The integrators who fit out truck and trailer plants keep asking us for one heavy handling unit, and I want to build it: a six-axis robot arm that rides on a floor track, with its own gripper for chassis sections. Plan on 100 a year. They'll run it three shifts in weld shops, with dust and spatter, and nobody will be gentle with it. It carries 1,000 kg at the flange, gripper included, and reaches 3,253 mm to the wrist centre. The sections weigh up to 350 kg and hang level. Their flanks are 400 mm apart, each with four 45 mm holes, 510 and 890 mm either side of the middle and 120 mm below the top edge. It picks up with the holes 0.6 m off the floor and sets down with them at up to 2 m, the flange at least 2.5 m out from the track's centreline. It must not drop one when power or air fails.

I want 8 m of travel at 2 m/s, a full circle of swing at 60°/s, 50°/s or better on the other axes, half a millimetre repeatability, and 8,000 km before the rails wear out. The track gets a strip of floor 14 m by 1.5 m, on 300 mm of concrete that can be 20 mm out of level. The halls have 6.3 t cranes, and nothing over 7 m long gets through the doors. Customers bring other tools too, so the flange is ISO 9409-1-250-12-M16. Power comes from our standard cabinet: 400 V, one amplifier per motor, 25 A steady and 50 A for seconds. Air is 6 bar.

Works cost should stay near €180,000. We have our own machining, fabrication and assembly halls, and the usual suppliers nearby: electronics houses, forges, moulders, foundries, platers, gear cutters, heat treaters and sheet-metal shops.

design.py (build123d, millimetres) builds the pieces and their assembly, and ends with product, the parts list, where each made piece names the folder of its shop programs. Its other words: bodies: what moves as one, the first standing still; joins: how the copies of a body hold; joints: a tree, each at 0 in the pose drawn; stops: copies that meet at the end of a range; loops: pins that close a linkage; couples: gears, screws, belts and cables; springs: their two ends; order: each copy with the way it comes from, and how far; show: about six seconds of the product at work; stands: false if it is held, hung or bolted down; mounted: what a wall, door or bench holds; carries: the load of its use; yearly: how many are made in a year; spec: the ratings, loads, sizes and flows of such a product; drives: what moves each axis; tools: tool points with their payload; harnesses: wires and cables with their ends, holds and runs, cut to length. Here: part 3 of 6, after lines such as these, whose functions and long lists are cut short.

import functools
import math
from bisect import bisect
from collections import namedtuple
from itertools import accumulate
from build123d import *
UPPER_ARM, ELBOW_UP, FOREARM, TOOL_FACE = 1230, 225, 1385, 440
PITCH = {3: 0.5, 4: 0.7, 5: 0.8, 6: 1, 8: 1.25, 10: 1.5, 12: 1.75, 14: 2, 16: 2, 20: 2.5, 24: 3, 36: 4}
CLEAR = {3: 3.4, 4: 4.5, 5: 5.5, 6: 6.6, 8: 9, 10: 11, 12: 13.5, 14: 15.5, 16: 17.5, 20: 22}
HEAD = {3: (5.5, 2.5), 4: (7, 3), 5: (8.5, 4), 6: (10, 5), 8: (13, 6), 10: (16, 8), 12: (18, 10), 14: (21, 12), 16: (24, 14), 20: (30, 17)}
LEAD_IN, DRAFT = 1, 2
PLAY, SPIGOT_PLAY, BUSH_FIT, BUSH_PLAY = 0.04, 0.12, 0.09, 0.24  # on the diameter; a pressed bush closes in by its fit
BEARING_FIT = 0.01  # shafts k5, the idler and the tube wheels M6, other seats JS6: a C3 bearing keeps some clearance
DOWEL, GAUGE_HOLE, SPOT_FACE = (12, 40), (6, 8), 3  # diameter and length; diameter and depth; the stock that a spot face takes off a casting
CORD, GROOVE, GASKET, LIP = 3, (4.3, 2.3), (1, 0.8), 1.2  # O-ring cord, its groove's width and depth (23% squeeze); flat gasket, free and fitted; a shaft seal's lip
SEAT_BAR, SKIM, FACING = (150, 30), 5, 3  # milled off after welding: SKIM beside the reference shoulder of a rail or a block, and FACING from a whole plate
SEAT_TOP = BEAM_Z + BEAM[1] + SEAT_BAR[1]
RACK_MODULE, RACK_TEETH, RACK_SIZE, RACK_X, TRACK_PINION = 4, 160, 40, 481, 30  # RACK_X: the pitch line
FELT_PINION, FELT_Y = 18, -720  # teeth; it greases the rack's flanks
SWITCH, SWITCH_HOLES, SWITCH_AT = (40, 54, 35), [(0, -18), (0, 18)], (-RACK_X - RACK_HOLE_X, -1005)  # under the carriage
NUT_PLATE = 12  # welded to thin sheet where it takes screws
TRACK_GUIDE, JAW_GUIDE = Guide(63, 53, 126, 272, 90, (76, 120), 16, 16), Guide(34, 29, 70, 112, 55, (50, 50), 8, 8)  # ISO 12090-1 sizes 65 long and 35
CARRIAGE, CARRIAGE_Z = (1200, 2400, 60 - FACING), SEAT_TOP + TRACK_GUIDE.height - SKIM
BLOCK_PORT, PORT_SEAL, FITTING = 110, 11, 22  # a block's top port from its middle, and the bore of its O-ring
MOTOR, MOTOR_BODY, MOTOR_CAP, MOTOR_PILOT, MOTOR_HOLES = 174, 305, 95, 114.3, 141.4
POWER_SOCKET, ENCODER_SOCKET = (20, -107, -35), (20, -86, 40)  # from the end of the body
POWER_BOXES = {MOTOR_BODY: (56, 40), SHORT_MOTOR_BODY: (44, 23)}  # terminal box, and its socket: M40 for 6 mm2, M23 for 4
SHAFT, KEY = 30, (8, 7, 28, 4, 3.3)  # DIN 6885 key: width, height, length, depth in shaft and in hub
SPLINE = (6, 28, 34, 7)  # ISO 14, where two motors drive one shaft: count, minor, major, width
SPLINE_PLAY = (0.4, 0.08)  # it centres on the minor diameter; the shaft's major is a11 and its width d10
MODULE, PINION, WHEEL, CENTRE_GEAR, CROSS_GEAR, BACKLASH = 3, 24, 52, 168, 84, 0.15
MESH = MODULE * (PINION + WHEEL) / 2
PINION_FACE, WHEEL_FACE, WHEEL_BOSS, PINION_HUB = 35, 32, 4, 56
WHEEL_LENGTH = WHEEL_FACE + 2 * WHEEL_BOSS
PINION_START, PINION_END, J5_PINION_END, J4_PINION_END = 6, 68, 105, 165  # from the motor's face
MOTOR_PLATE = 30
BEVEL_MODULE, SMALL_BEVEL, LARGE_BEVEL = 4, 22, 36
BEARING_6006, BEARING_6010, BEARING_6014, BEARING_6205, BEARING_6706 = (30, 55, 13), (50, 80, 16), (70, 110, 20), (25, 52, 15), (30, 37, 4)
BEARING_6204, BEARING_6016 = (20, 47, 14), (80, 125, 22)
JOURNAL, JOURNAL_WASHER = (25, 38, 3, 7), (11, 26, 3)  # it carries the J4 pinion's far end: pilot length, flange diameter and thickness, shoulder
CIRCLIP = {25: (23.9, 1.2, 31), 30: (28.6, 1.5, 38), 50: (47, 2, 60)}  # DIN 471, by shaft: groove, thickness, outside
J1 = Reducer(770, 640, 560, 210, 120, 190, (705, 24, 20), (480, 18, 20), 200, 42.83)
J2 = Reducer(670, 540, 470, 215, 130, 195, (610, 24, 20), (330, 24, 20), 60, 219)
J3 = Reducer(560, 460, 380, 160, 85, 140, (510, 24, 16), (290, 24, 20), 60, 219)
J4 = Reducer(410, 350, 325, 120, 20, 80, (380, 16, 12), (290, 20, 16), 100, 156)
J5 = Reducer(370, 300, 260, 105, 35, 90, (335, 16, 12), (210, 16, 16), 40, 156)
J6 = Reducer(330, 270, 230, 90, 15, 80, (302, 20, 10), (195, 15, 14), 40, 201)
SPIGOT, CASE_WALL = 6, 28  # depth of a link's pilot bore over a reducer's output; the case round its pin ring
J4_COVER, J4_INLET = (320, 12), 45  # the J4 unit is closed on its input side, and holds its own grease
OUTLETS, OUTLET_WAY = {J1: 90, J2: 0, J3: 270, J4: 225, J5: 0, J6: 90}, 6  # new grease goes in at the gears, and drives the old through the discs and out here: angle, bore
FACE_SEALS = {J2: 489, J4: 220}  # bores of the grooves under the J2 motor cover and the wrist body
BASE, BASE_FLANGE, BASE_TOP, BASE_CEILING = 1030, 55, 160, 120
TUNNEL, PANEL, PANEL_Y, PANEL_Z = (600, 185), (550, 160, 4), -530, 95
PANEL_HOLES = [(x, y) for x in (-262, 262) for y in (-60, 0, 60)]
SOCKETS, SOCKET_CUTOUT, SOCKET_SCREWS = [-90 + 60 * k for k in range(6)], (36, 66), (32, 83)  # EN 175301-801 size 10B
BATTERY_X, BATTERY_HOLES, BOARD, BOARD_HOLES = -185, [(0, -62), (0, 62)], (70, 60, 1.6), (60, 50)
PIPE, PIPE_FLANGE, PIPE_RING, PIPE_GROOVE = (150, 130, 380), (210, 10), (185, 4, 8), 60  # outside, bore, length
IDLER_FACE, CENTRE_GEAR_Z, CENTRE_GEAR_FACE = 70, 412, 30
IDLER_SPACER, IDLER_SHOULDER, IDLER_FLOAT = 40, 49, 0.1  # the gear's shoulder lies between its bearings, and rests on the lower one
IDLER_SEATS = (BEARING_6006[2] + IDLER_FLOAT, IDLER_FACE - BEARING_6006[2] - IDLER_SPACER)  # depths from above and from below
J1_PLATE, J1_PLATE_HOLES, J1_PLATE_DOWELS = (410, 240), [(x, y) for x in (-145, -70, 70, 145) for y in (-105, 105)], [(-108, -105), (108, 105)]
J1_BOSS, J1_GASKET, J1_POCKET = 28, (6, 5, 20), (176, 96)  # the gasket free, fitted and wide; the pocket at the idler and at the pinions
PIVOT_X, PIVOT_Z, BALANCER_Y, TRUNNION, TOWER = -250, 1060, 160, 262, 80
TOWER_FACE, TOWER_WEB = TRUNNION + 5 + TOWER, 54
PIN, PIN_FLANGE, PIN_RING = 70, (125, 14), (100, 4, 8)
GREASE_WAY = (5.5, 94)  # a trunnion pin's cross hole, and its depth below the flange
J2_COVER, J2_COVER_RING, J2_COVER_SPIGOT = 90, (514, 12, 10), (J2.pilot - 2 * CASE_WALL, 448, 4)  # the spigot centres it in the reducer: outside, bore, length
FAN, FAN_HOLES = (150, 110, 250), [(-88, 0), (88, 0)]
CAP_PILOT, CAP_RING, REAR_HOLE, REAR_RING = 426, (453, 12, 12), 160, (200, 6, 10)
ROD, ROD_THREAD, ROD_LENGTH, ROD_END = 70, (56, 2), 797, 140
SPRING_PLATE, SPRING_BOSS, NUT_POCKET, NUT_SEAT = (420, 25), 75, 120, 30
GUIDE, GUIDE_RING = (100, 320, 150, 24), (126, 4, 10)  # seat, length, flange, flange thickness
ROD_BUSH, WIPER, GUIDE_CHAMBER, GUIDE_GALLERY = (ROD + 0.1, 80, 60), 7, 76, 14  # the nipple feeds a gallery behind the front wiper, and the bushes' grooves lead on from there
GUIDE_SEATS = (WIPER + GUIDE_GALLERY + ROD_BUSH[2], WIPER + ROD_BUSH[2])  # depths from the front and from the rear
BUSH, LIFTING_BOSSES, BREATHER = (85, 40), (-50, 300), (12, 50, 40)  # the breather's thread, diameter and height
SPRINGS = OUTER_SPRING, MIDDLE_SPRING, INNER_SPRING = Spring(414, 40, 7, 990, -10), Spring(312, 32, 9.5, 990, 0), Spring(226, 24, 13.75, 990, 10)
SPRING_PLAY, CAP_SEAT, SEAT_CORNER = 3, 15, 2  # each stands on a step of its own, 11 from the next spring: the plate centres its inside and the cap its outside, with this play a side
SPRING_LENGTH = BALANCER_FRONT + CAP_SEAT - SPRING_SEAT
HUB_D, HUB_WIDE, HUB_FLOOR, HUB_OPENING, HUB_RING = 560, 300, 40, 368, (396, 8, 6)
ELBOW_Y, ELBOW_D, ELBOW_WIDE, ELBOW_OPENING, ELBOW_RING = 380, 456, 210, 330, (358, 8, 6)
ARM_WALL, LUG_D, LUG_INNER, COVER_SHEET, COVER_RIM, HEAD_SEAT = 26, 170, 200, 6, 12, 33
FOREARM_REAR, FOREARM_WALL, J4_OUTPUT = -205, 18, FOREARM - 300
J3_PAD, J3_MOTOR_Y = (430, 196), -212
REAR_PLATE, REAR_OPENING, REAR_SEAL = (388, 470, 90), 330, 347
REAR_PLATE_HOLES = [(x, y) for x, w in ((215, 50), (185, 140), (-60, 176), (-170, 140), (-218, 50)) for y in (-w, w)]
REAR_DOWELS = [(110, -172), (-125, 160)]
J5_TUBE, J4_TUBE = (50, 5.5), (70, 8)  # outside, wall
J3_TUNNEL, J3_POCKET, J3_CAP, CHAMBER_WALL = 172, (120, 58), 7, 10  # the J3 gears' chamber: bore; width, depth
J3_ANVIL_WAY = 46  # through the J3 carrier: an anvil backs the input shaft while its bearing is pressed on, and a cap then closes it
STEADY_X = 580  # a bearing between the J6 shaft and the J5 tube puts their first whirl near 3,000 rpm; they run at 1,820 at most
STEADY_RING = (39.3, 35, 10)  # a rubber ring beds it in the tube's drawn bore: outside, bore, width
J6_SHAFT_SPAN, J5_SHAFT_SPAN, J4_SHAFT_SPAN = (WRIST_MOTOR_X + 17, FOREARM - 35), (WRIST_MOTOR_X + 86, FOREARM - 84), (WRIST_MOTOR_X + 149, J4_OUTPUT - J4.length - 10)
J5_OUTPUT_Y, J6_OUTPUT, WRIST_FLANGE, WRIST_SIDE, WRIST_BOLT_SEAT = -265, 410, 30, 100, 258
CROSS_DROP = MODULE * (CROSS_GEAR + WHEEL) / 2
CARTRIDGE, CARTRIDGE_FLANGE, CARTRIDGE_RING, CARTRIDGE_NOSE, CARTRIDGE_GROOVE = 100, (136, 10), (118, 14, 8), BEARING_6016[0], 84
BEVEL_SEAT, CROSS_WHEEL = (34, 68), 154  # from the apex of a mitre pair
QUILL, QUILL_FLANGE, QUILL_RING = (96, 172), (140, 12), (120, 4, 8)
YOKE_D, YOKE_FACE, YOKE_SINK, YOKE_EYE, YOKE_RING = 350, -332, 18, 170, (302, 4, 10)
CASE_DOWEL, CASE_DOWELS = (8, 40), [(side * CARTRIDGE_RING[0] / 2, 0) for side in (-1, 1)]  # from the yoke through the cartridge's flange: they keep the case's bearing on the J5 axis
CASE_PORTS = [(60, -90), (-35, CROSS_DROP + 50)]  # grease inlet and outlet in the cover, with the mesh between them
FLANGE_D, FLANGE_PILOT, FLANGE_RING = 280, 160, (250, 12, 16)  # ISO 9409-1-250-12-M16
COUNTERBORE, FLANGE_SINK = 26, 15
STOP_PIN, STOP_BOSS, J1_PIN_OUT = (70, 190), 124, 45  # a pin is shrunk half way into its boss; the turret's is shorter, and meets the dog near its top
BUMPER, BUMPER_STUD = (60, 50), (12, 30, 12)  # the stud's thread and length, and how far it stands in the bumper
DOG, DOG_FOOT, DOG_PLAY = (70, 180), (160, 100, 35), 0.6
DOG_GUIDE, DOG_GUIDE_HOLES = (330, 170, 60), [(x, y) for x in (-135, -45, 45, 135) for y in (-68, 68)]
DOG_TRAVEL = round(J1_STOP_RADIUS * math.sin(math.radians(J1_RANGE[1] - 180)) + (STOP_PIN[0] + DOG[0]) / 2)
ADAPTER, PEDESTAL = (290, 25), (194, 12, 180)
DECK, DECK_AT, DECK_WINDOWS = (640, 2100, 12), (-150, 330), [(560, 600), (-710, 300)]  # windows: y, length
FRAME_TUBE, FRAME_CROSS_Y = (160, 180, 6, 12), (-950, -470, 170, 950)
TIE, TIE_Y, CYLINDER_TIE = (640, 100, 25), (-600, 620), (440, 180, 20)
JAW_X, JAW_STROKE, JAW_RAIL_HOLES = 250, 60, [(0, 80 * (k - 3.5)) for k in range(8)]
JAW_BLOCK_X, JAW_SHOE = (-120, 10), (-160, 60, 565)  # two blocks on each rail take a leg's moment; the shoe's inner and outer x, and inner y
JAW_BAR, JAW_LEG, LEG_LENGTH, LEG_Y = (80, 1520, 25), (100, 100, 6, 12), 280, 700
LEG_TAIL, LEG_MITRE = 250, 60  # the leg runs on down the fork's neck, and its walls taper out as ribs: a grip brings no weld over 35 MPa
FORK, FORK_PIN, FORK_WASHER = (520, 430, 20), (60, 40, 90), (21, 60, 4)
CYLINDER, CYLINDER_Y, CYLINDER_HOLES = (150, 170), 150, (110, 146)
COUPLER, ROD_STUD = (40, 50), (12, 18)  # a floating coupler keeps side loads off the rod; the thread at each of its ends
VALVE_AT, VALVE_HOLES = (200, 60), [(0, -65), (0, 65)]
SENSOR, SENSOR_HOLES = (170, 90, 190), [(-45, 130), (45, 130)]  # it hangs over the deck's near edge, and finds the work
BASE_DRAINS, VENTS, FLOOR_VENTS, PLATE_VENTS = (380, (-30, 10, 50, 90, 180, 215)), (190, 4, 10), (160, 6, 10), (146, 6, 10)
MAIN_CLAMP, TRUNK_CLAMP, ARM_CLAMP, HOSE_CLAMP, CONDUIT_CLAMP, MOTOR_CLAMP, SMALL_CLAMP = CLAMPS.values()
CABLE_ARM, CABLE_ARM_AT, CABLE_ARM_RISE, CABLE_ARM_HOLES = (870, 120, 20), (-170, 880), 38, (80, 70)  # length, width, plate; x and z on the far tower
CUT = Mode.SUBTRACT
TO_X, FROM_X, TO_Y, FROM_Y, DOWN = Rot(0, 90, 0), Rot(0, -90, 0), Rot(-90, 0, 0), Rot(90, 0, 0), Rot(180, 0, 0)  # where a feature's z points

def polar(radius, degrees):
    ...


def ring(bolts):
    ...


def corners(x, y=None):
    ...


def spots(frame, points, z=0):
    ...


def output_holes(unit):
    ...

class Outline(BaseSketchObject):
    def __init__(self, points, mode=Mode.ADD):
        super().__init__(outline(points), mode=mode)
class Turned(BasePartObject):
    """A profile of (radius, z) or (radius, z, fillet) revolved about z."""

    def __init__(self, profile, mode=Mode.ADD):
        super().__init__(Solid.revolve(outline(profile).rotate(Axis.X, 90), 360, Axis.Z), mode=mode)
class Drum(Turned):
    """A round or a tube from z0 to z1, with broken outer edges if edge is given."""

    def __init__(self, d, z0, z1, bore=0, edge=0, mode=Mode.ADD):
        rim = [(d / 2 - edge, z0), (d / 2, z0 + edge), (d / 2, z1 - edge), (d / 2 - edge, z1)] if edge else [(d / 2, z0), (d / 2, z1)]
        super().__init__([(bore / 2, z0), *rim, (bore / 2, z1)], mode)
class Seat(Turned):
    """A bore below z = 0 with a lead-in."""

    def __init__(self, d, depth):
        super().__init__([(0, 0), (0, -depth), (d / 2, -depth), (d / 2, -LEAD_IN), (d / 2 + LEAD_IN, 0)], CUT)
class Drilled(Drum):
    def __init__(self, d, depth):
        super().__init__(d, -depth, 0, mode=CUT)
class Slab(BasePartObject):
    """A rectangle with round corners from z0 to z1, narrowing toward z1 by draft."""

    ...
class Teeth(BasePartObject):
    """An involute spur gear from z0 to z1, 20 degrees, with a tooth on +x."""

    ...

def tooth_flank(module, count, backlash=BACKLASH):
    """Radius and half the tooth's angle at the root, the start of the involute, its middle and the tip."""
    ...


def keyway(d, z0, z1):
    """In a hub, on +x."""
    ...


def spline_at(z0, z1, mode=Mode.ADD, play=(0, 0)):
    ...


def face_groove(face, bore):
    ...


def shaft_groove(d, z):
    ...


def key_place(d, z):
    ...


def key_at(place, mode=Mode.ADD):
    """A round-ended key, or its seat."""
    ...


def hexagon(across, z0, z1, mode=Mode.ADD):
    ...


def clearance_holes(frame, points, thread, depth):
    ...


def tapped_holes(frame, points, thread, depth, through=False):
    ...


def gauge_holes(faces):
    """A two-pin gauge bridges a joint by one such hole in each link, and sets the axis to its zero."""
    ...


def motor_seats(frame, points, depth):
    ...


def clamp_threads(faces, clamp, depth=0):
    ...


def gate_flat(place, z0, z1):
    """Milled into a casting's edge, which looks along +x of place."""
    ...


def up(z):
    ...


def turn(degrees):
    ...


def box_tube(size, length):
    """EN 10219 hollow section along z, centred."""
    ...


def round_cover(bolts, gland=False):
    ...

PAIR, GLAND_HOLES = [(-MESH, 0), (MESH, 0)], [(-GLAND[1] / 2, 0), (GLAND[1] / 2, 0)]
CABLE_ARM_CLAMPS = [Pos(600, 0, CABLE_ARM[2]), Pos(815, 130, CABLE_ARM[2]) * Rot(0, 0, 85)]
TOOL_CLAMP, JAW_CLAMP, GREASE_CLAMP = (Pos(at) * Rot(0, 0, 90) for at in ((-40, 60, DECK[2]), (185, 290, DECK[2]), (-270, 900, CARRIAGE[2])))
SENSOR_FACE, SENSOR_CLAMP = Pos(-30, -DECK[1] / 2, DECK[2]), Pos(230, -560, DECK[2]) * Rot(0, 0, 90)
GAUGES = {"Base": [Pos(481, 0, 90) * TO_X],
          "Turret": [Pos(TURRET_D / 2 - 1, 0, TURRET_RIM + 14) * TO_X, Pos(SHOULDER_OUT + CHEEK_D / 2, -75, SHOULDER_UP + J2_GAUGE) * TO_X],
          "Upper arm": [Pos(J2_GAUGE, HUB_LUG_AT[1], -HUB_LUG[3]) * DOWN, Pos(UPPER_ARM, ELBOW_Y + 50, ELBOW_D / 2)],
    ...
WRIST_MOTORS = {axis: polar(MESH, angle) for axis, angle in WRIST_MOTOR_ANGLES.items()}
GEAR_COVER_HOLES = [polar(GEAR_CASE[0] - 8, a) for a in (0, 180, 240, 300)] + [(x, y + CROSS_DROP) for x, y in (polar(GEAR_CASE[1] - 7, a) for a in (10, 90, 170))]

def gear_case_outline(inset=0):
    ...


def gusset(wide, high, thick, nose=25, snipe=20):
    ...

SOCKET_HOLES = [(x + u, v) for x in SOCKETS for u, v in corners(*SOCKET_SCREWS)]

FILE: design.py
def make_connector_panel():
    with BuildPart() as panel:
        with BuildSketch():
            RectangleRounded(*PANEL[:2], 8)
            with Locations(*[(x, 0) for x in SOCKETS]):
                RectangleRounded(*SOCKET_CUTOUT, 2, mode=CUT)
            with Locations((BATTERY_X, -40)):
                Circle(8, mode=CUT)
        extrude(amount=PANEL[2])
        top = up(PANEL[2])
        clearance_holes(top, PANEL_HOLES, 6, PANEL[2])
        tapped_holes(top, SOCKET_HOLES, 4, PANEL[2], through=True)
        tapped_holes(top * Pos(BATTERY_X, 0), BATTERY_HOLES, 4, PANEL[2], through=True)
        tapped_holes(top * Pos(BATTERY_X, 15), corners(*BOARD_HOLES), 3, PANEL[2], through=True)
    return panel.part


def make_backup_board():
    with BuildPart() as board:
        Slab(*BOARD[:2], 0, BOARD[2])
        with Locations(*spots(up(BOARD[2]), corners(*BOARD_HOLES))):
            Drilled(3.2, BOARD[2])
    return board.part


def make_cable_arm():
    length, wide, t = CABLE_ARM
    with BuildPart() as arm:
        with BuildSketch():
            Outline([(-70, -wide / 2, 20), (length, -wide / 2, 40), (length, 200, 20), (length - 105, 200, 20), (length - wide, wide / 2, 40), (-70, wide / 2, 20)])
        extrude(amount=t)
        clearance_holes(up(t), corners(*CABLE_ARM_HOLES), 12, t)
        clamp_threads(CABLE_ARM_CLAMPS, ARM_CLAMP, t)
    return arm.part


def make_cable_pipe():
    with BuildPart() as pipe:
        outer, inner, length = (PIPE[0] - SPIGOT_PLAY) / 2, PIPE[1] / 2, PIPE[2]
        Turned([(inner + 2, -PIPE_FLANGE[1]), (PIPE_FLANGE[0] / 2, -PIPE_FLANGE[1]), (PIPE_FLANGE[0] / 2, 0), (outer, 0), (outer, length - 4), (outer - 1.5, length), (inner, length), (inner, 2 - PIPE_FLANGE[1])])
        shaft_groove(PIPE[0], PIPE_GROOVE)
        clearance_holes(up(0), ring(PIPE_RING), 8, PIPE_FLANGE[1])
    return pipe.part


def stop_pin(out):
    with BuildPart() as pin:
        r, half = (STOP_PIN[0] + BUSH_FIT) / 2, STOP_PIN[1] / 2
        Turned([(0, -half), (r - 1, -half), (r, 4 - half), (r, 0), (STOP_PIN[0] / 2, 1), (STOP_PIN[0] / 2, out - 3), (r - 3, out), (0, out)])
        tapped_holes(up(out), [(0, 0)], 16, 30)  # for the puller
    return pin.part


def make_stop_pin():
    return stop_pin(STOP_PIN[1] / 2)


def make_short_stop_pin():
    return stop_pin(J1_PIN_OUT)


def make_bumper():
    with BuildPart() as bumper:
        Drum(BUMPER[0], 0, BUMPER[1], edge=1)
        tapped_holes(DOWN, [(0, 0)], BUMPER_STUD[0], BUMPER_STUD[2] + 3)
    return bumper.part


def make_stop_dog():
    with BuildPart() as dog:
        (d, high), (foot, wide, thick) = DOG, DOG_FOOT
        Turned([(0, 0), (foot / 2 - 1, 0), (foot / 2, 1), (foot / 2, thick - 1), (foot / 2 - 1, thick), (d / 2, thick), (d / 2, high - 3), (d / 2 - 3, high), (0, high)])
        Slab(2 * foot, wide, 0, high, mode=Mode.INTERSECT)
    return dog.part


def make_dog_guide():
    with BuildPart() as guide:
        Slab(*DOG_GUIDE[:2], 0, DOG_GUIDE[2], 20)
        Slab(DOG_GUIDE[0], DOG_FOOT[1] + DOG_PLAY, 0, DOG_FOOT[2] + DOG_PLAY, mode=CUT)
        with BuildSketch():
            SlotOverall(2 * DOG_TRAVEL + DOG[0], DOG[0] + DOG_PLAY)
        extrude(amount=DOG_GUIDE[2], mode=CUT)
        clearance_holes(up(DOG_GUIDE[2]), DOG_GUIDE_HOLES, 16, DOG_GUIDE[2])
    return guide.part

# ---- Gears and shafts. At 15 to 23 m/s the hardened flanks want grinding to ISO grade 6; without a gear grinder they stay as hobbed
def pinion(end):
    """Below the motor's face at z = 0."""
    with BuildPart() as gear:
        Teeth(MODULE, PINION, -end, PINION_FACE - end)
        Drum(PINION_HUB, PINION_FACE - end, -PINION_START)
        with Locations(up(-PINION_START)):
            Seat(SHAFT, end)
        keyway(SHAFT, -end, 0)
    return gear.part


def make_pinion():
    return pinion(PINION_END)


def make_j5_pinion():
    return pinion(J5_PINION_END)


def make_j4_pinion():
    return pinion(J4_PINION_END)


def make_pinion_journal():
    """From the J4 pinion's end face."""
    (pilot, flange, thick, shoulder), collar = JOURNAL, JOURNAL_WASHER[1] / 2
    bore, plug, seat, end = CLEAR[10] / 2, SHAFT / 2 + BEARING_FIT, (BEARING_6204[0] + BEARING_FIT) / 2, shoulder + BEARING_6204[2] - 0.5
    with BuildPart() as journal:
        Turned([(bore, -pilot), (plug - 1, -pilot), (plug, 1 - pilot), (plug, 0), (flange / 2, 0), (flange / 2, thick), (collar, thick), (collar, shoulder), (seat, shoulder), (seat, end - 0.5), (seat - 0.5, end), (bore, end)])
    return journal.part


def wheel(count, splined=False):
    with BuildPart() as gear:
        Teeth(MODULE, count, WHEEL_BOSS, WHEEL_BOSS + WHEEL_FACE)
        Drum(42, 0, WHEEL_LENGTH)
        with Locations(DOWN):
            Seat(SPLINE[1] if splined else SHAFT, WHEEL_LENGTH)
        if splined:
            spline_at(0, WHEEL_LENGTH, CUT)
        else:
            keyway(SHAFT, 0, WHEEL_LENGTH)
    return gear.part


def make_wheel():
    return wheel(WHEEL)


def make_input_wheel():
    return wheel(WHEEL, splined=True)


def make_cross_gear():
    return wheel(CROSS_GEAR)


TUBE_WHEEL_LENGTH = 58


def tube_wheel(tube, bearing):
    """On the rear end of a drive tube, below z = 0, with the bearing that runs on the next shaft inside."""
    with BuildPart() as gear:
        Teeth(MODULE, WHEEL, -WHEEL_FACE, 0)
        Drum(tube + 30, 2 - TUBE_WHEEL_LENGTH, -WHEEL_FACE)
        Drum(tube + 8, -TUBE_WHEEL_LENGTH, -WHEEL_FACE)
        Seat(bearing[1] - BEARING_FIT, bearing[2] - 2)
        Drilled(tube, TUBE_WHEEL_LENGTH)
        keyway(tube, -TUBE_WHEEL_LENGTH, 0)
    return gear.part


def make_j5_wheel():
    return tube_wheel(J5_TUBE[0], BEARING_6006)


def make_j4_wheel():
    return tube_wheel(J4_TUBE[0], BEARING_6010)


def make_idler():
    with BuildPart() as gear:
        Teeth(MODULE, WHEEL, -IDLER_FACE, 0)
        for face, depth in zip((up(0), up(-IDLER_FACE) * DOWN), IDLER_SEATS):
            with Locations(face):
                Seat(BEARING_6006[1] - BEARING_FIT, depth)
        Drilled(IDLER_SHOULDER, IDLER_FACE)
    return gear.part


def make_idler_stud():
    with BuildPart() as stud:
        top, r = MOTOR_PLATE - 1, (SHAFT + BEARING_FIT) / 2
        Turned([(0, top), (0, -IDLER_FACE - 7), (19, -IDLER_FACE - 7), (19, 1 - IDLER_FACE), (r, 1 - IDLER_FACE), (r, top - 1), (r - 1, top)])
        tapped_holes(up(top), [(0, 0)], 10, 24)
    return stud.part


def make_idler_spacer():
    with BuildPart() as spacer:
        Drum(38, 0, IDLER_SPACER, bore=SHAFT + 0.2)
    return spacer.part


def make_j1_motor_plate():
    with BuildPart() as plate:
        Slab(*J1_PLATE, 0, MOTOR_PLATE, 60)
        motor_seats(up(MOTOR_PLATE), PAIR, MOTOR_PLATE)
        with Locations(up(MOTOR_PLATE)):
            Seat(SHAFT, MOTOR_PLATE)
        clearance_holes(up(MOTOR_PLATE), J1_PLATE_HOLES, 10, MOTOR_PLATE)
        with Locations(*spots(up(MOTOR_PLATE), J1_PLATE_DOWELS)):
            Drilled(DOWEL[0], MOTOR_PLATE)
        tapped_holes(up(MOTOR_PLATE), [(0, -60), (0, 60)], 10, MOTOR_PLATE, through=True)
    return plate.part


def make_j1_gasket():
    with BuildPart() as gasket:  # bedded on the cast deck in adhesive sealant
        for rim, mode in ((2 * J1_GASKET[2], Mode.ADD), (0, CUT)):
            with BuildSketch() as shape:
                Circle((J1_POCKET[0] + rim) / 2)
                SlotCenterToCenter(2 * MESH, J1_POCKET[1] + 20 + rim)
                fillet([v for v in shape.vertices() if 1 < abs(v.X) < MESH - 1], 10)
            extrude(amount=J1_GASKET[0], mode=mode)
    return gasket.part


def make_wrist_motor_plate():
    with BuildPart() as plate:
        Slab(REAR_PLATE[1], REAR_PLATE[0], 0, MOTOR_PLATE, REAR_PLATE[2])
        motor_seats(up(MOTOR_PLATE), WRIST_MOTORS.values(), MOTOR_PLATE)
        with Locations(DOWN):
            Seat(BEARING_6006[1] + BEARING_FIT, BEARING_6006[2] + 2)  # the bearing floats
        with Locations(*spots(up(MOTOR_PLATE), REAR_DOWELS)):
            Drilled(DOWEL[0], MOTOR_PLATE)
        face_groove(DOWN, REAR_SEAL)
        clearance_holes(up(MOTOR_PLATE), REAR_PLATE_HOLES, 10, MOTOR_PLATE)
        tapped_holes(up(MOTOR_PLATE), [(-65, -125), (-65, 125)], 10, MOTOR_PLATE, through=True)
    return plate.part


TUBE_BEVEL_BACK, TUBE_BEVEL_SCREW = FOREARM - J4_OUTPUT - QUILL[1], 105
Shaft = namedtuple("Shaft", "d wall span keys seats clip steady")  # keys and seats: from the rear and the front end; clip: where the front bearing stops
SHAFTS = {"J4": Shaft(*J4_TUBE, J4_SHAFT_SPAN, (22, 24), (80, 52), None, None),
          "J5": Shaft(*J5_TUBE, J5_SHAFT_SPAN, (24, 20), (64, 68), FOREARM - TUBE_BEVEL_BACK - BEARING_6010[2], None),
          "J6": Shaft(SHAFT, SHAFT / 2, J6_SHAFT_SPAN, (33, 17), (70, 53), FOREARM - BEVEL_SEAT[1] - BEARING_6006[2], STEADY_X)}


def shaft_outline(shaft):
    """The rings slide over the shank, and are pressed onto the seats. The J4 tube's front end slides in the reducer's sleeve."""
    length, seat, shank = shaft.span[1] - shaft.span[0], (shaft.d + BEARING_FIT) / 2, (shaft.d - PLAY) / 2
    steady = [(shaft.span[0] - shaft.steady + 12, shaft.span[0] - shaft.steady - 8)] if shaft.steady else []
    seats = [(0, -shaft.seats[0] - 2), *steady] + [(shaft.seats[1] + 2 - length, -length)] * bool(shaft.clip)
    return [corner for a, b in seats for corner in ((shank, a), (seat, a - 2), (seat, b + 2), (shank, b))] + [(shank, -length)] * (not shaft.clip)


def clip_groove(d, z):
    """For a circlip that lies above z."""
    Drum(d + 1, z, z + CIRCLIP[d][1] + 0.1, bore=CIRCLIP[d][0], mode=CUT)


def drive_shaft(size):
    """From its rear end at z = 0 toward -z."""
    length, bore = size.span[1] - size.span[0], size.d / 2 - size.wall
    with BuildPart() as shaft:
        Turned([(bore, 0), *shaft_outline(size), (bore, -length)])
        if size.clip:
            clip_groove(size.d, size.span[0] - size.clip)
        for z in (-size.keys[0], size.keys[1] - length):
            key_at(key_place(size.d, z), CUT)
    return shaft.part


def make_j6_shaft():
    with BuildPart() as shaft:
        add(drive_shaft(SHAFTS["J6"]))
        tapped_holes(up(J6_SHAFT_SPAN[0] - J6_SHAFT_SPAN[1]) * DOWN, [(0, 0)], 10, 24)
    return shaft.part


def make_j5_tube():
    return drive_shaft(SHAFTS["J5"])


def make_j4_tube():
    return drive_shaft(SHAFTS["J4"])


CROSS_KEYS = (sum(BEVEL_SEAT) / 2 + 1, CROSS_WHEEL + WHEEL_LENGTH / 2)


def make_cross_shaft():
    first, last, r = BEVEL_SEAT[0] + 1, CROSS_WHEEL + WHEEL_LENGTH - 1, (SHAFT + BEARING_FIT) / 2
    collar = (BEVEL_SEAT[1] + BEARING_6006[2], CROSS_WHEEL - BEARING_6006[2])
    with BuildPart() as shaft:
        Turned([(0, first), (r - 1, first), (r, first + 1), (r, collar[0]), (r + 3, collar[0]), (r + 3, collar[1]), (r, collar[1]), (r, last - 1), (r - 1, last), (0, last)])
        for z in CROSS_KEYS:
            key_at(key_place(SHAFT, z), CUT)
        for end in (up(first) * DOWN, up(last)):
            tapped_holes(end, [(0, 0)], 10, 24)
    return shaft.part


def make_cartridge():
    r, flange, nose, top = (CARTRIDGE - SPIGOT_PLAY) / 2, CARTRIDGE_FLANGE[0] / 2, (CARTRIDGE_NOSE + BEARING_FIT) / 2, WRIST_SIDE + CARTRIDGE_FLANGE[1]
    first, last = BEVEL_SEAT[1], CROSS_WHEEL + 3
    with BuildPart() as sleeve:
        Turned([(24.5, first), (r - 1, first), (r, first + 1), (r, WRIST_SIDE), (flange, WRIST_SIDE), (flange, top), (nose, top), (nose, last - 3), (nose - 1.5, last), (24.5, last)])
        with Locations(up(first) * DOWN):
            Seat(BEARING_6006[1], CROSS_WHEEL - first)
        shaft_groove(CARTRIDGE, CARTRIDGE_GROOVE)
        clearance_holes(up(top), ring(CARTRIDGE_RING) + CASE_DOWELS, 8, CARTRIDGE_FLANGE[1])
    return sleeve.part


def make_quill():
    with BuildPart() as quill:
        pilot = (QUILL[0] - PLAY) / 2
        Turned([(36, -4), (pilot - 1, -4), (pilot, -3), (pilot, 0), (QUILL_FLANGE[0] / 2, 0), (QUILL_FLANGE[0] / 2, QUILL_FLANGE[1]), (QUILL[0] / 2, QUILL_FLANGE[1]), (QUILL[0] / 2, QUILL[1]), (36, QUILL[1])])
        with Locations(up(QUILL[1])):
            Seat(BEARING_6010[1], BEARING_6010[2])
        clearance_holes(up(QUILL_FLANGE[1]), ring(QUILL_RING), 8, QUILL_FLANGE[1])
    return quill.part


def make_tool_flange():
    thick = TOOL_FACE - J6_OUTPUT
    with BuildPart() as flange:
        Drum(FLANGE_D, 0, thick + SPIGOT, edge=1)
        with Locations(up(thick + SPIGOT)):
            Seat(J6.output, SPIGOT)
        with Locations(DOWN):
            Seat(FLANGE_PILOT, 10)
        Drum(40, 0, thick, mode=CUT)
        clearance_holes(up(thick), output_holes(J6), 14, thick)
        with Locations(*spots(DOWN, output_holes(J6))):
            Drilled(COUNTERBORE, FLANGE_SINK)
        tapped_holes(DOWN, ring(FLANGE_RING), 16, thick + SPIGOT, through=True)
        with Locations(Pos(FLANGE_RING[0] / 2, 0) * DOWN):
            Drilled(DOWEL[0], thick + SPIGOT)
        gauge_holes(GAUGES["Tool flange"])
    return flange.part


def make_gear_cover():
    with BuildPart() as cover:
        extrude(gear_case_outline(), COVER_SHEET)
        clearance_holes(up(COVER_SHEET), GEAR_COVER_HOLES, 6, COVER_SHEET)
        tapped_holes(up(COVER_SHEET), CASE_PORTS, 10, COVER_SHEET, through=True)
    return cover.part


def make_gear_gasket():
    with BuildPart() as gasket:
        extrude(gear_case_outline(), GASKET[0])
        extrude(gear_case_outline(15), GASKET[0], mode=CUT)
        clearance_holes(up(GASKET[0]), GEAR_COVER_HOLES, 6, GASKET[0])
    return gasket.part


def make_clamp_plate():
    with BuildPart() as plate:
        Slab(CONDUIT_CLAMP.width + 10, CONDUIT_CLAMP.span + 30, 0, NUT_PLATE, 6)
        clamp_threads([up(NUT_PLATE)], CONDUIT_CLAMP, NUT_PLATE)
    return plate.part


def make_yoke_cap():
    return round_cover(YOKE_RING)


def make_hub_cover():
    return round_cover(HUB_RING, gland=True)


def make_elbow_cover():
    return round_cover(ELBOW_RING, gland=True)


# ---- Balancer
def make_balancer_cover():
    with BuildPart() as cover:
        add(round_cover(REAR_RING))
        tapped_holes(up(COVER_SHEET), [(0, 0)], BREATHER[0], COVER_SHEET, through=True)
    return cover.part


def pivot_pin(length):
    with BuildPart() as pin:
        Turned([(0, -length), (PIN / 2 - 1.5, -length), ((PIN - PLAY) / 2, 4 - length), ((PIN - PLAY) / 2, 0), (PIN_FLANGE[0] / 2, 0), (PIN_FLANGE[0] / 2, PIN_FLANGE[1] - 2), (PIN_FLANGE[0] / 2 - 2, PIN_FLANGE[1]), (0, PIN_FLANGE[1])])
        clearance_holes(up(PIN_FLANGE[1]), ring(PIN_RING), 8, PIN_FLANGE[1])
    return pin.part


def make_trunnion_pin():
    with BuildPart() as pin:
        add(pivot_pin(TOWER_FACE - TRUNNION + BUSH[1] - 2))
        with Locations(up(PIN_FLANGE[1])):
            Drilled(10, 12)
            Drilled(10 - PITCH[10], PIN_FLANGE[1] + GREASE_WAY[1] + 5)
        with Locations(Pos(0, PIN / 2, -GREASE_WAY[1]) * TO_Y):
            Drilled(GREASE_WAY[0], PIN / 2)
    return pin.part


def make_crank_pin():
    return pivot_pin(HUB_WIDE - BALANCER_Y + 42)


def make_trunnion_bush():
    with BuildPart() as bush:
        bore, seat = (PIN + BUSH_PLAY) / 2, (BUSH[0] + BUSH_FIT) / 2
        Turned([(bore, -BUSH[1]), (BUSH[0] / 2 - 1, -BUSH[1]), (seat, 3 - BUSH[1]), (seat, 0), (55, 0), (55, 4.7), (PIN / 2 + 1, 4.7), (bore, 3.7)])
    return bush.part


GUIDE_INLET = Pos(0, GUIDE[2] / 2, GUIDE[3] - WIPER - GUIDE_GALLERY / 2) * TO_Y


def make_rod_guide():
    seat, length, flange, thick = GUIDE
    with BuildPart() as guide:
        bore, pilot = GUIDE_CHAMBER / 2, (seat - PLAY) / 2
        Turned([(bore, -length), (seat / 2 - 1, -length), (seat / 2 - 1, -40), (pilot, -35), (pilot, 0), (flange / 2, 0), (flange / 2, thick - 2), (flange / 2 - 2, thick), (bore, thick)])
        for face, depth in zip((up(thick), up(-length) * DOWN), GUIDE_SEATS):
            with Locations(face):
                Seat(ROD_BUSH[1], depth)
        clearance_holes(up(thick), ring(GUIDE_RING), GUIDE_RING[2], thick)
        with Locations(GUIDE_INLET):
            Drilled(10, 12)
            Drilled(10 - PITCH[10], flange / 2)
    return guide.part


ROD_THREADS = (70, 105)  # their lengths, front and rear


def make_balancer_rod():
    r, t, front, rear = ROD / 2, ROD_THREAD[0] / 2, ROD_THREADS[0], -ROD_LENGTH - ROD_THREADS[1]
    with BuildPart() as rod:
        Turned([(0, rear), (t - 2, rear), (t, rear + 2), (t, -ROD_LENGTH), (r - 1, -ROD_LENGTH), (r, 1 - ROD_LENGTH), (r, -1), (r - 1, 0), (t, 0), (t, front - 2), (t - 2, front), (0, front)])
    return rod.part


def spring_plate_casting():
    (d, t), steps = SPRING_PLATE, []
    for spring, top in zip(SPRINGS, (MIDDLE_SPRING.step, INNER_SPRING.step, SPRING_BOSS)):
        r = spring.outer / 2 - spring.wire - SPRING_PLAY
        steps += [(r + SEAT_CORNER, spring.step), (r, spring.step + SEAT_CORNER), (r - (top - spring.step) * math.tan(math.radians(1.5)), top)]
    with BuildPart() as plate:
        Turned([(0, -t), (d / 2, -t), (d / 2 - 1, OUTER_SPRING.step), *steps, (0, SPRING_BOSS)])
    return plate.part


def make_spring_plate():
    with BuildPart() as plate:
        add(spring_plate_casting())
        Drum(ROD_THREAD[0] + 1, 0, SPRING_BOSS, mode=CUT)
        Drum(NUT_POCKET, -SPRING_PLATE[1], NUT_SEAT, mode=CUT)
        clearance_holes(up(SPRING_BOSS), ring(PLATE_VENTS), 10, SPRING_BOSS + SPRING_PLATE[1])
        gate_flat(Pos(SPRING_PLATE[0] / 2, 0), -SPRING_PLATE[1], 0)
    return plate.part


def coil(spring):
    with BuildPart() as tube:
        Drum(spring.outer, 0, SPRING_LENGTH, bore=spring.outer - 2 * spring.wire)
    return tube.part


def make_outer_spring():
    return coil(OUTER_SPRING)


def make_middle_spring():
    return coil(MIDDLE_SPRING)


def make_inner_spring():
    return coil(INNER_SPRING)


# ---- Gripper
def make_adapter():
    with BuildPart() as plate:
        Turned([(73, -ADAPTER[1]), (ADAPTER[0] / 2, -ADAPTER[1]), (ADAPTER[0] / 2, 0), ((FLANGE_PILOT - SPIGOT_PLAY) / 2, 0), ((FLANGE_PILOT - SPIGOT_PLAY) / 2, 6), (FLANGE_PILOT / 2 - 1, 7), (73, 7)])
        clearance_holes(up(0), ring(FLANGE_RING), 16, ADAPTER[1])
        with Locations((FLANGE_RING[0] / 2, 0)):
            Drilled(DOWEL[0] + 0.1, ADAPTER[1])
    return plate.part


def make_pedestal():
    with BuildPart() as tube:
        Drum(PEDESTAL[0], -PEDESTAL[2] / 2, PEDESTAL[2] / 2, bore=PEDESTAL[0] - 2 * PEDESTAL[1])
    return tube.part


def make_pedestal_gusset():
    return gusset(65, PEDESTAL[2] - 30, 12, snipe=15)


def make_deck():
    with BuildPart() as deck:
        with BuildSketch():
            Rectangle(*DECK[:2])
            for y, length in DECK_WINDOWS:
                with Locations((0, y)):
                    RectangleRounded(270, length, 25, mode=CUT)
        extrude(amount=DECK[2])
        tapped_holes(Pos(*VALVE_AT, DECK[2]), VALVE_HOLES, 6, DECK[2], through=True)
        clamp_threads([TOOL_CLAMP], CONDUIT_CLAMP, DECK[2])
        clamp_threads([JAW_CLAMP], HOSE_CLAMP, DECK[2])
        clamp_threads([SENSOR_CLAMP], SMALL_CLAMP, DECK[2])
        tapped_holes(SENSOR_FACE, SENSOR_HOLES, 6, DECK[2], through=True)
    return deck.part


FRAME_X = DECK[0] / 2 - FRAME_TUBE[0] / 2 + 15


def make_frame_beam():
    return box_tube(FRAME_TUBE, DECK[1] + 130)


def make_frame_cross():
    return box_tube(FRAME_TUBE, 2 * FRAME_X - FRAME_TUBE[0])


def make_beam_cap():
    with BuildPart() as cap:
        Slab(FRAME_TUBE[0] - 6, FRAME_TUBE[1] - 6, 0, 6, FRAME_TUBE[3] - 3)
    return cap.part


def make_rail_tie():
    with BuildPart() as tie:
        Slab(TIE[1], TIE[0], -SKIM, TIE[2])
        with Locations(((JAW_GUIDE.rail_w - TIE[1]) / 2, 0)):  # the rail's land, beside its reference shoulder
            Slab(TIE[1], TIE[0], -SKIM, 0, mode=CUT)
        tapped_holes(up(TIE[2]), JAW_RAIL_HOLES, JAW_GUIDE.rail_screw, TIE[2], through=True)
    return tie.part


def make_cylinder_tie():
    with BuildPart() as tie:
        Slab(CYLINDER_TIE[1], CYLINDER_TIE[0], 0, CYLINDER_TIE[2])
        tapped_holes(up(CYLINDER_TIE[2]), corners(*CYLINDER_HOLES[::-1]), 10, CYLINDER_TIE[2], through=True)
    return tie.part


JAW_BLOCK_Y = (TIE_Y[1] - TIE_Y[0]) / 2
JAW_BLOCK_HOLES = [(x + u, y + v) for x in JAW_BLOCK_X for y in (-JAW_BLOCK_Y, JAW_BLOCK_Y) for u, v in corners(*JAW_GUIDE.holes)]
JAW_LAND, JAW_FIXTURE = (280, 220), corners(40, 900)  # milled over each shoe, while four bolts hold the bar; the blocks at one end lie against its edge
JAW_LANDS = [(sum(JAW_SHOE[:2]) / 2, side * (JAW_BLOCK_Y + (JAW_LAND[1] - JAW_GUIDE.block_w) / 2 - clear)) for side, clear in ((1, 0), (-1, 2))]


def make_jaw_bar():
    with BuildPart() as bar:
        (inner, outer, start), half, tip = JAW_SHOE, JAW_BAR[0] / 2, JAW_BAR[1] / 2
        shoe = [(half, start - 80, 60), (outer, start, 60), (outer, tip, 10), (-outer, tip, 30), (inner, tip - 100, 30), (inner, start, 12), (-half, start, 60)]
        with BuildSketch():
            Outline(shoe + [(x, -y, r) for x, y, r in shoe[::-1]])
        extrude(amount=JAW_BAR[2] + SKIM)
        with Locations(*spots(up(JAW_BAR[2]), JAW_LANDS)):
            Slab(*JAW_LAND, 0, SKIM, mode=CUT)
        clearance_holes(up(JAW_BAR[2]), JAW_BLOCK_HOLES, JAW_GUIDE.screw, JAW_BAR[2])
        clearance_holes(up(JAW_BAR[2] + SKIM), JAW_FIXTURE, 10, JAW_BAR[2] + SKIM)
        tapped_holes(Pos(-JAW_BAR[0] / 2, CYLINDER_Y, JAW_BAR[2] / 2) * FROM_X, [(0, 0)], ROD_STUD[0], ROD_STUD[1] + 6)
    return bar.part


def make_jaw_leg():
    half, tip = JAW_LEG[0] / 2, -(LEG_LENGTH + LEG_TAIL) / 2
    with BuildPart() as leg:
        add(box_tube(JAW_LEG, LEG_LENGTH + LEG_TAIL))
        with BuildSketch(Plane.XZ):
            Outline([(half, tip), (-half, tip + JAW_LEG[0] * math.tan(math.radians(LEG_MITRE))), (-half, tip)])
        extrude(amount=JAW_LEG[1], both=True, mode=CUT)
    return leg.part


FORK_EYES = [(x * (FORK[0] / 2 - 70), 70 - FORK[1]) for x in (-1, 1)]


def make_jaw_fork():
    w, h, t = FORK[0] / 2, FORK[1], FORK[2]
    with BuildPart() as fork:
        with BuildSketch():
            right = [(0, 190 - h, 70), (w - 125, -h, 55), (w, -h, 60), (w, 130 - h, 60), (JAW_LEG[0] / 2, -15, 50), (JAW_LEG[0] / 2, 140, 8)]
            Outline(right + [(-x, *rest) for x, *rest in right[:0:-1]])
            with Locations(*FORK_EYES):
                Circle(CLEAR[20] / 2, mode=CUT)
        extrude(amount=t)
    return fork.part


def make_fork_pin():
    with BuildPart() as pin:
        Turned([(0, 0), (FORK_PIN[0] / 2, 0), (FORK_PIN[0] / 2, 45), (FORK_PIN[1] / 2, 45), (FORK_PIN[1] / 2, FORK_PIN[2] - 15), (FORK_PIN[1] / 2 - 7, FORK_PIN[2]), (0, FORK_PIN[2])])
        tapped_holes(DOWN, [(0, 0)], 20, 30)
    return pin.part


# ---- Bought parts
@functools.cache
def cap_screw(d, length):
    head, socket = HEAD[d]
    with BuildPart() as screw:
        Turned([(0, -length), (d / 2, -length), (d / 2, 0), (head / 2, 0), (head / 2, 0.9 * d), (head / 2 - 0.09 * d, d), (0, d)])
        hexagon(socket, 0.45 * d, d, CUT)
    return screw.part


@functools.cache
def hex_bolt(d, length):
    with BuildPart() as bolt:
        Drum(d, -length, 0)
        hexagon(1.5 * d, 0, 0.625 * d)
    return bolt.part


def sunk_screw(d, length, head):
    with BuildPart() as screw:
        Turned([(0, -length), (d / 2, -length), (d / 2, (d - head) / 2), (head / 2, 0), (0, 0)])
        hexagon(0.6 * d, -0.4 * d, 0, CUT)
    return screw.part


def nut(d, across, high):
    with BuildPart() as part:
        hexagon(across, 0, high)
        Drum(d, 0, high, mode=CUT)
    return part.part


def plain_ring(bore, outside, high):
    with BuildPart() as part:
        Drum(outside, 0, high, bore=bore)
    return part.part


def shaft_seal(shaft, outside, high):
    with BuildPart() as seal:
        Turned([(shaft / 2 + 1, 0), (outside / 2, 0), (outside / 2, high), (shaft / 2 + 1, high), (shaft / 2 - LIP, high / 2)])
    return seal.part


def plain_stud(d, length):
    with BuildPart() as part:
        Drum(d, -length, 0, edge=0.6)
    return part.part


def make_steady_ring():
    outside, bore, wide = STEADY_RING
    with BuildPart() as part:
        Drum(outside, (BEARING_6706[2] - wide) / 2, (BEARING_6706[2] + wide) / 2, bore=bore, edge=1)
        Drum(BEARING_6706[1], 0, BEARING_6706[2], mode=CUT)
    return part.part


def bearing_ring(size, inner):
    bore, outside, wide = size
    middle, half = (bore + outside) / 4, (outside - bore) / 12
    with BuildPart() as part:
        if inner:
            Drum(2 * (middle - half), 0, wide, bore=bore)
        else:  # with its balls and shields
            Turned([(outside / 2, 0), (outside / 2, wide), (middle + half, wide), (middle + half, wide - 1), (middle - half + 0.02, wide - 1), (middle - half + 0.02, 1), (middle + half, 1), (middle + half, 0)])
    return part.part


def o_ring(middle):
    with BuildPart() as part:
        Torus(middle / 2, CORD / 2)
    return part.part


def circlip(d):
    groove, thick, outside = CIRCLIP[d]
    with BuildPart() as clip:
        Drum(outside, 0, thick, bore=groove)
        with Locations((d / 2, 0)):
            Slab(d, d / 8, 0, thick, mode=CUT)
    return clip.part


def make_rod_bush():
    bore, outside, long = ROD_BUSH
    with BuildPart() as bush:
        Drum(outside, 0, long, bore=bore, edge=0.5)
        with PolarLocations(bore / 2 - 1, 3, 60):  # grease grooves
            Drum(5, 0, long, mode=CUT)
    return bush.part


def make_key():
    with BuildPart() as key:
        key_at(up(0))
    return key.part


def make_grease_nipple():
    with BuildPart() as nipple:
        Turned([(0, -8), (5, -8), (5, 0), (3, 6), (2.2, 10), (3.3, 12), (2, 15), (0, 15)])
        hexagon(14, 0, 5)
    return nipple.part


def make_breather():
    thread, d, high = BREATHER
    with BuildPart() as breather:
        Turned([(3, -COVER_SHEET), (thread / 2, -COVER_SHEET), (thread / 2, 12), (d / 2, 12), (d / 2, high, 6), (0, high), (0, high - 8), (3, high - 8)])
        hexagon(2 * thread, 0, 12)
        Drum(6, 0, 12, mode=CUT)
    return breather.part


def make_grease_fitting():
    with BuildPart() as fitting:
        Turned([(1.5, -8), (5, -8), (5, 0), (6, 0), (6, FITTING), (1.5, FITTING)])
        hexagon(14, 0, 8)
    return fitting.part


def motor_case(long):
    half, waist, (box, socket) = MOTOR / 2, 42, POWER_BOXES[long]
    with BuildPart() as case:
        Slab(MOTOR, MOTOR, 0, 18, 12)
        Drum(MOTOR_PILOT - 2 * PLAY, -5, 0)
        with BuildSketch(Plane.XY.offset(18)):
            Outline([(x * c - y * s, x * s + y * c, 8) for c, s in ((1, 0), (0, 1), (-1, 0), (0, -1)) for x, y in ((half, 10 - waist), (half, waist - 10))])
        extrude(amount=long - 18)
        with Locations(up(long) * Pos(POWER_SOCKET) * FROM_Y):
            Slab(box, box, -38, -12, 4)
            Drum(socket, -12, 0)
        Turned([(0, -5), (19.6, -5), (19.6, 8), (40, 8), (40, 26), (80, 26), (80, long - 35), (40, long - 35), (40, long - 17), (8, long - 17), (8, long), (0, long)], CUT)
        clearance_holes(up(18), corners(MOTOR_HOLES), 12, 18)
        face_groove(DOWN, 120)
    return case.part


def motor_rotor(long):
    with BuildPart() as rotor:
        Turned([(0, 1 - PINION_END), (SHAFT / 2 - 1, 1 - PINION_END), (SHAFT / 2, 2 - PINION_END), (SHAFT / 2, -PINION_START), (19.5, -PINION_START), (19.5, 8), (19.98, 8.5), (19.98, 45), (49, 45),
                (49, long - 100), (19.98, long - 100), (19.98, long - 18), (6, long - 18), (6, long + 30), (0, long + 30)])
        key_at(key_place(SHAFT, -36))
        tapped_holes(up(1 - PINION_END) * DOWN, [(0, 0)], 10, 24)
    return rotor.part


def make_motor_cap():
    top = MOTOR_CAP
    with BuildPart() as cap:
        Turned([(0, 0), (82, 0), (80, 14, 3), (74, 16), (70, top - 22, 10), (48, top - 18), (45, top, 8), (0, top)])
        with Locations(Pos(ENCODER_SOCKET) * FROM_Y):  # M17 socket
            Drum(17, -30, 0)
        Drum(130, 0, top - 28, mode=CUT)
    return cap.part


def make_fan():
    w, d, h = FAN
    with BuildPart() as fan:
        Slab(w, d, 0, h, 10)
        Slab(2 * FAN_HOLES[1][0] + 20, 40, 0, 4, 5)
        Slab(w - 6, d - 6, 3, h - 3, 7, mode=CUT)
        with Locations(*[(0, y, h) for y in range(-40, 41, 16)]):
            Slab(w - 30, 7, -3, 0, mode=CUT)
        with Locations(*[Pos(0, -d / 2, z) * FROM_Y for z in range(50, 211, 32)]):
            Slab(w - 30, 7, -3, 0, mode=CUT)
        clearance_holes(up(4), FAN_HOLES, 6, 4)
    return fan.part


def reducer_cranks(unit):
    """The radius of the pin ring, and the places of the three crankshafts."""
    pins = unit.pilot / 2 - CASE_WALL
    return pins, [polar((pins + unit.sun / 2) / 2, 120 * k + 30) for k in range(3)]


def reducer_port(unit, angle):
    """Level with the discs' output side. On J2 the cheek covers that, so the port lies in the flange."""
    z = (unit.flange_from + unit.flange_to) / 2 if unit is J2 else 0.42 * unit.length + 4
    return turn(angle) * Pos((unit.flange if z > unit.flange_from else unit.pilot) / 2, 0, z) * TO_X


def reducer_ports(unit):
    return [reducer_port(unit, angle) for angle in [OUTLETS[unit]] + [J4_INLET] * (unit is J4)]

def reducer_case(unit):
    pins, long, out = reducer_cranks(unit)[0], unit.length, unit.output / 2
    nose, pilot, rim = max(unit.pilot / 2, out + 18) - SPIGOT_PLAY / 2, (unit.pilot - SPIGOT_PLAY) / 2, unit.flange / 2
    with BuildPart() as case:
        Turned([(out + 10, 10), (nose - 1, 10), (nose, 11), (nose, unit.flange_from), (rim - 2, unit.flange_from), (rim, unit.flange_from + 2), (rim, unit.flange_to - 2), (rim - 2, unit.flange_to), (pilot, unit.flange_to),
                (pilot, long - 1), (pilot - 1, long), (pins + LEAD_IN, long), (pins, long - LEAD_IN), (pins, 0.42 * long), (out + 10, 0.42 * long)])
        clearance_holes(up(unit.flange_to), ring(unit.case_ring), unit.case_ring[2], unit.flange_to - unit.flange_from)
        face_groove(reducer_joint_face(unit), unit.pilot + 4)
        if unit is J2:
            face_groove(up(long), FACE_SEALS[J2])
            tapped_holes(up(long), ring(J2_COVER_RING), 10, 18)
            with Locations(turn(OUTLETS[J2]) * Pos(pins + CASE_WALL / 2, 0, 0.42 * long + 4)):
                Drum(OUTLET_WAY + 2, -4, reducer_port(J2, 0).position.Z - 0.42 * long)
                with Locations(TO_X):
                    Drilled(OUTLET_WAY, CASE_WALL)
        for port in reducer_ports(unit):
            with Locations(port):
                Drilled(10, 14)
                Drilled(OUTLET_WAY, math.hypot(port.position.X, port.position.Y) - pins + (-CASE_WALL / 2 if unit is J2 else 1))
    return case.part


def reducer_joint_face(unit):
    return up(unit.flange_from) * DOWN if unit is J2 else up(unit.flange_to)


def crank_size(unit):
    return round((reducer_cranks(unit)[0] - unit.sun / 2) / 3)


def reducer_carrier(unit):
    (pins, cranks), long = reducer_cranks(unit), unit.length
    with BuildPart() as carrier:
        Drum(unit.output - SPIGOT_PLAY, 0, 0.4 * long, edge=1)
        Drum(2 * pins - 24, 0.68 * long, 0.8 * long)
        with Locations(*[(-x, -y) for x, y in cranks]):
            Drum(1.4 * crank_size(unit), 0.4 * long, 0.68 * long)
        with Locations(*cranks):
            Drum(crank_size(unit), 0.36 * long, long, mode=CUT)
        Drum(unit.sun + 0.06, 0.3 * long, long, mode=CUT)
        Drum(unit.sun + 12.2, 0.3 * long, 0.36 * long + 0.1, mode=CUT)
        if unit is J1:
            Drum(PIPE[0], 0, long, mode=CUT)
        if unit is J3:
            Drum(J3_ANVIL_WAY, 0, long, mode=CUT)
            with Locations(DOWN):
                Seat(BEARING_6205[1], J3_CAP + 1)
        if unit is J4:
            Drum(J5_TUBE[0] + 6, 0, long, mode=CUT)
            with Locations(DOWN):
                Seat(QUILL[0], 5)
            tapped_holes(DOWN, ring(QUILL_RING), 8, 16)
            face_groove(DOWN, FACE_SEALS[J4])
        tapped_holes(DOWN, [(x, -y) for x, y in output_holes(unit)], unit.output_ring[2], 1.75 * unit.output_ring[2])
    return carrier.part


def reducer_disc(unit):
    pins, cranks = reducer_cranks(unit)
    with BuildPart() as disc:  # lobes and eccentricity left off
        with BuildSketch():
            Circle(pins - 0.5)
            Circle(unit.sun / 2 + 4, mode=CUT)
            with Locations(*cranks):
                Circle(crank_size(unit) / 2, mode=CUT)
            with Locations(*[(-x, -y) for x, y in cranks]):
                Circle(0.7 * crank_size(unit) + 3, mode=CUT)
        extrude(amount=0.11 * unit.length)
    return disc.part


def reducer_planet(unit):
    with BuildPart() as planet:  # a crankshaft with its spur planet
        Drum(crank_size(unit), 0.36 * unit.length, 0.98 * unit.length)
        Drum(reducer_cranks(unit)[0] - unit.sun / 2 - 1, 0.82 * unit.length, 0.95 * unit.length, edge=1)
    return planet.part


def reducer_seal(unit):
    return shaft_seal(unit.output, unit.output + 20, 8)


def reducer_bearing(unit):
    return plain_ring(unit.output + 0.06, unit.output + 20, 0.38 * unit.length - 20)


def reducer_rear_bearing(unit):
    pins = reducer_cranks(unit)[0]
    return plain_ring(2 * pins - 23.94, 2 * pins, 0.12 * unit.length)


def wheel_seat(motor_face):
    return motor_face - PINION_END - 2


J2_MOTOR_Z, J3_MOTOR_Z = J2.length + J2_COVER, ELBOW_Y - J3_MOTOR_Y
INPUT_SEATS = {J2: (wheel_seat(J2_MOTOR_Z), WHEEL_LENGTH), J3: (wheel_seat(J3_MOTOR_Z), WHEEL_LENGTH),
               J5: (-J5_OUTPUT_Y - BEVEL_SEAT[1] - 30, 40), J6: (J6_OUTPUT - CROSS_DROP - BEVEL_SEAT[1], BEVEL_SEAT[1] - BEVEL_SEAT[0])}  # shoulder, hub length


def reducer_input(unit):
    start = 0.3 * unit.length + 0.1
    with BuildPart() as shaft:
        Drum(unit.sun + 12, start, 0.36 * unit.length, bore=unit.sun - 10)  # its locating bearing
        if unit is J1:  # the centre gear runs round the cable pipe
            z = CENTRE_GEAR_Z - BASE_TOP
            Teeth(MODULE, CENTRE_GEAR, z, z + CENTRE_GEAR_FACE)
            Drum(470, z + 14, z + CENTRE_GEAR_FACE, mode=CUT)
            Drum(unit.sun, start, z)
            Drum(unit.sun - 18, 0, z + 14, mode=CUT)
        elif unit is J4:  # a keyed sleeve round the two inner shafts
            end = J4_OUTPUT - J4_SHAFT_SPAN[1]
            Drum(unit.sun, start, end + 48, bore=J5_TUBE[0] + 6)
            with Locations(up(end + 48)):
                Seat(J4_TUBE[0], 48)
            keyway(J4_TUBE[0], end, end + 48)
        else:
            shoulder, hub = INPUT_SEATS[unit]
            Drum(unit.sun, start, shoulder)
            if unit in (J2, J3):
                Drum(SPLINE[1], shoulder, shoulder + hub - 1)
                spline_at(shoulder, shoulder + hub - 2, play=SPLINE_PLAY)
            else:
                Drum(SHAFT, shoulder - 2, shoulder + hub - 1, edge=1)
                key_at(key_place(SHAFT, shoulder + hub / 2 - 1))
            if unit is J3:  # a journal for the bearing beyond its wheel
                journal, _, wide = BEARING_6205
                Drum(journal + BEARING_FIT, shoulder, shoulder + hub + wide + 5, edge=1)
                clip_groove(journal, shoulder + hub + wide)
            else:
                tapped_holes(up(shoulder + hub - 1), [(0, 0)], 10, 24)
    return shaft.part


def mitre_gear(count, face, front, back, hub, bore):
    """A straight mitre gear along +z from its apex, with a tooth on +x."""
    cone, m = BEVEL_MODULE * count / math.sqrt(2), BEVEL_MODULE
    toe = 1 - face / cone
    on_back_cone = lambda rise, k=1: (k * (cone + rise) / math.sqrt(2), k * (cone - rise) / math.sqrt(2))
    gap = [(r, 180 / (count * math.sqrt(2)) - a) for r, a in tooth_flank(m, count * math.sqrt(2), 0.4)]
    gap = [polar(r, a) for r, a in gap + [(gap[-1][0] + 2, gap[-1][1] * 1.05)]]
    gap = [Vector(on_back_cone(u - cone)[0], side * v, on_back_cone(u - cone)[1]) for side, run in ((1, gap), (-1, gap[::-1])) for u, v in run]
    with BuildPart() as gear:
        heel, tip = on_back_cone(-2.2 * m), on_back_cone(-2.2 * m, toe)
        Turned([(bore / 2, front), (min(tip[0], 47), front), tip, on_back_cone(m, toe), on_back_cone(m), heel, (hub / 2, heel[1]), (hub / 2, back - 3), (bore / 2 + 5, back), (bore / 2, back)])
        with PolarLocations(0, count, 180 / count):
            add(Solid.make_loft([Wire.make_polygon([p * k for p in gap]) for k in (toe - 0.04, 1.04)], True), mode=CUT)
        keyway(bore, 0, back)
    return gear.part


def make_small_bevel():
    return mitre_gear(SMALL_BEVEL, 19, *BEVEL_SEAT, 50, SHAFT)


def make_j5_bevel():
    return mitre_gear(LARGE_BEVEL, 24, BEVEL_SEAT[1] - 10, BEVEL_SEAT[1] + 30, 70, SHAFT)


def make_j5_tube_bevel():
    with BuildPart() as gear:
        add(mitre_gear(LARGE_BEVEL, 24, BEVEL_SEAT[1], TUBE_BEVEL_BACK, J5_TUBE[0] + 30, J5_TUBE[0]))
        with Locations(up(BEVEL_SEAT[1]) * DOWN):
            Seat(BEARING_6006[1], BEARING_6006[2])
        tapped_holes(Pos(-J5_TUBE[0] / 2 - 15, 0, TUBE_BEVEL_SCREW) * FROM_X, [(0, 0)], 8, 20, through=True)
    return gear.part


def make_rod_end():
    with BuildPart() as eye:  # ISO 6982 rod end with its spherical bearing, 70 mm bore
        with Locations(TO_Y):
            Drum(150, -28, 28, edge=4)
            Drum(92, -39.8, 39.8)
        with BuildSketch(Plane.XY.offset(-ROD_END)):
            Circle(39)
        extrude(amount=85)
        Drum(ROD_THREAD[0], -ROD_END, ROD_THREADS[0] + 4 - ROD_END, mode=CUT)
        Drum(ROD_THREAD[0] + 1, -ROD_END, 8 - ROD_END, mode=CUT)
        with Locations(TO_Y):
            Drum(PIN + 0.06, -40, 40, mode=CUT)
    return eye.part


def rail_section(guide, play=0):
    w, h = guide.rail_w / 2 + play, guide.rail_h
    side = [(w, 0), (w, 0.3 * h + play), (w - 0.12 * h, 0.42 * h + play), (w - 0.12 * h, 0.6 * h - play), (w, 0.72 * h - play), (w, 0.9 * h + play), (w - 0.1 * h, h + play)]
    return side + [(-x, y) for x, y in side[::-1]]


def guide_rail(guide, length, holes):
    with BuildPart() as rail:
        with BuildSketch(Plane.XZ):
            Outline(rail_section(guide))
        extrude(amount=length / 2, both=True)
        clearance_holes(up(guide.rail_h), holes, guide.rail_screw, guide.rail_h)
        with Locations(*spots(up(guide.rail_h), holes)):
            Drilled(HEAD[guide.rail_screw][0] + 1.5, rail_sink(guide))
    return rail.part


def rail_sink(guide):
    return round(1.45 * guide.rail_screw)


def guide_block(guide):
    with BuildPart() as block:
        Slab(guide.block_w, guide.block_l, 0.28 * guide.rail_h, guide.height - 1, 3)
        Slab(guide.block_w, 0.72 * guide.block_l, guide.height - 1, guide.height)
        with BuildSketch(Plane.XZ):
            Outline(rail_section(guide, 0.03))
        extrude(amount=guide.block_l, both=True, mode=CUT)
        tapped_holes(up(guide.height), corners(*guide.holes), guide.screw, 1.5 * guide.screw)
    return block.part


def make_track_block():
    port = Pos(0, BLOCK_PORT, TRACK_GUIDE.height)
    with BuildPart() as block:
        add(guide_block(TRACK_GUIDE))
        with Locations(port):  # the adapter of its top port, level with the mounting face
            Drum(23, -1, 0)
            Drilled(5, TRACK_GUIDE.height - TRACK_GUIDE.rail_h)
        face_groove(port, PORT_SEAL)
    return block.part


def make_felt_pinion():
    with BuildPart() as felt:
        Teeth(RACK_MODULE, FELT_PINION, 0, RACK_SIZE - 4)
        Drum(12.2, 0, RACK_SIZE, mode=CUT)
    return felt.part


def make_felt_axle():
    """Hollow, from the carriage plate's underside down."""
    low = SEAT_TOP + 3 - CARRIAGE_Z
    high = low + RACK_SIZE - 3
    with BuildPart() as axle:
        Turned([(0, low - 4), (15, low - 4), (15, low), (6, low), (6, high), (15, high), (15, high + 4), (9, high + 4), (9, 0), (5, 0), (5, 12), (2, 12), (2, low + 15), (0, low + 15)])
        hexagon(24, -12, 0)
        Drilled(4, 12)
        with Locations(Pos(6, 0, low + 18) * TO_X):
            Drilled(3, 12)
    return axle.part


def make_limit_switch():
    with BuildPart() as switch:
        Slab(*SWITCH[:2], 0, SWITCH[2], 3)
        clearance_holes(up(SWITCH[2]), SWITCH_HOLES, 5, SWITCH[2])
        with Locations(*spots(up(SWITCH[2]), SWITCH_HOLES)):
            Drilled(10, 10)
    return switch.part
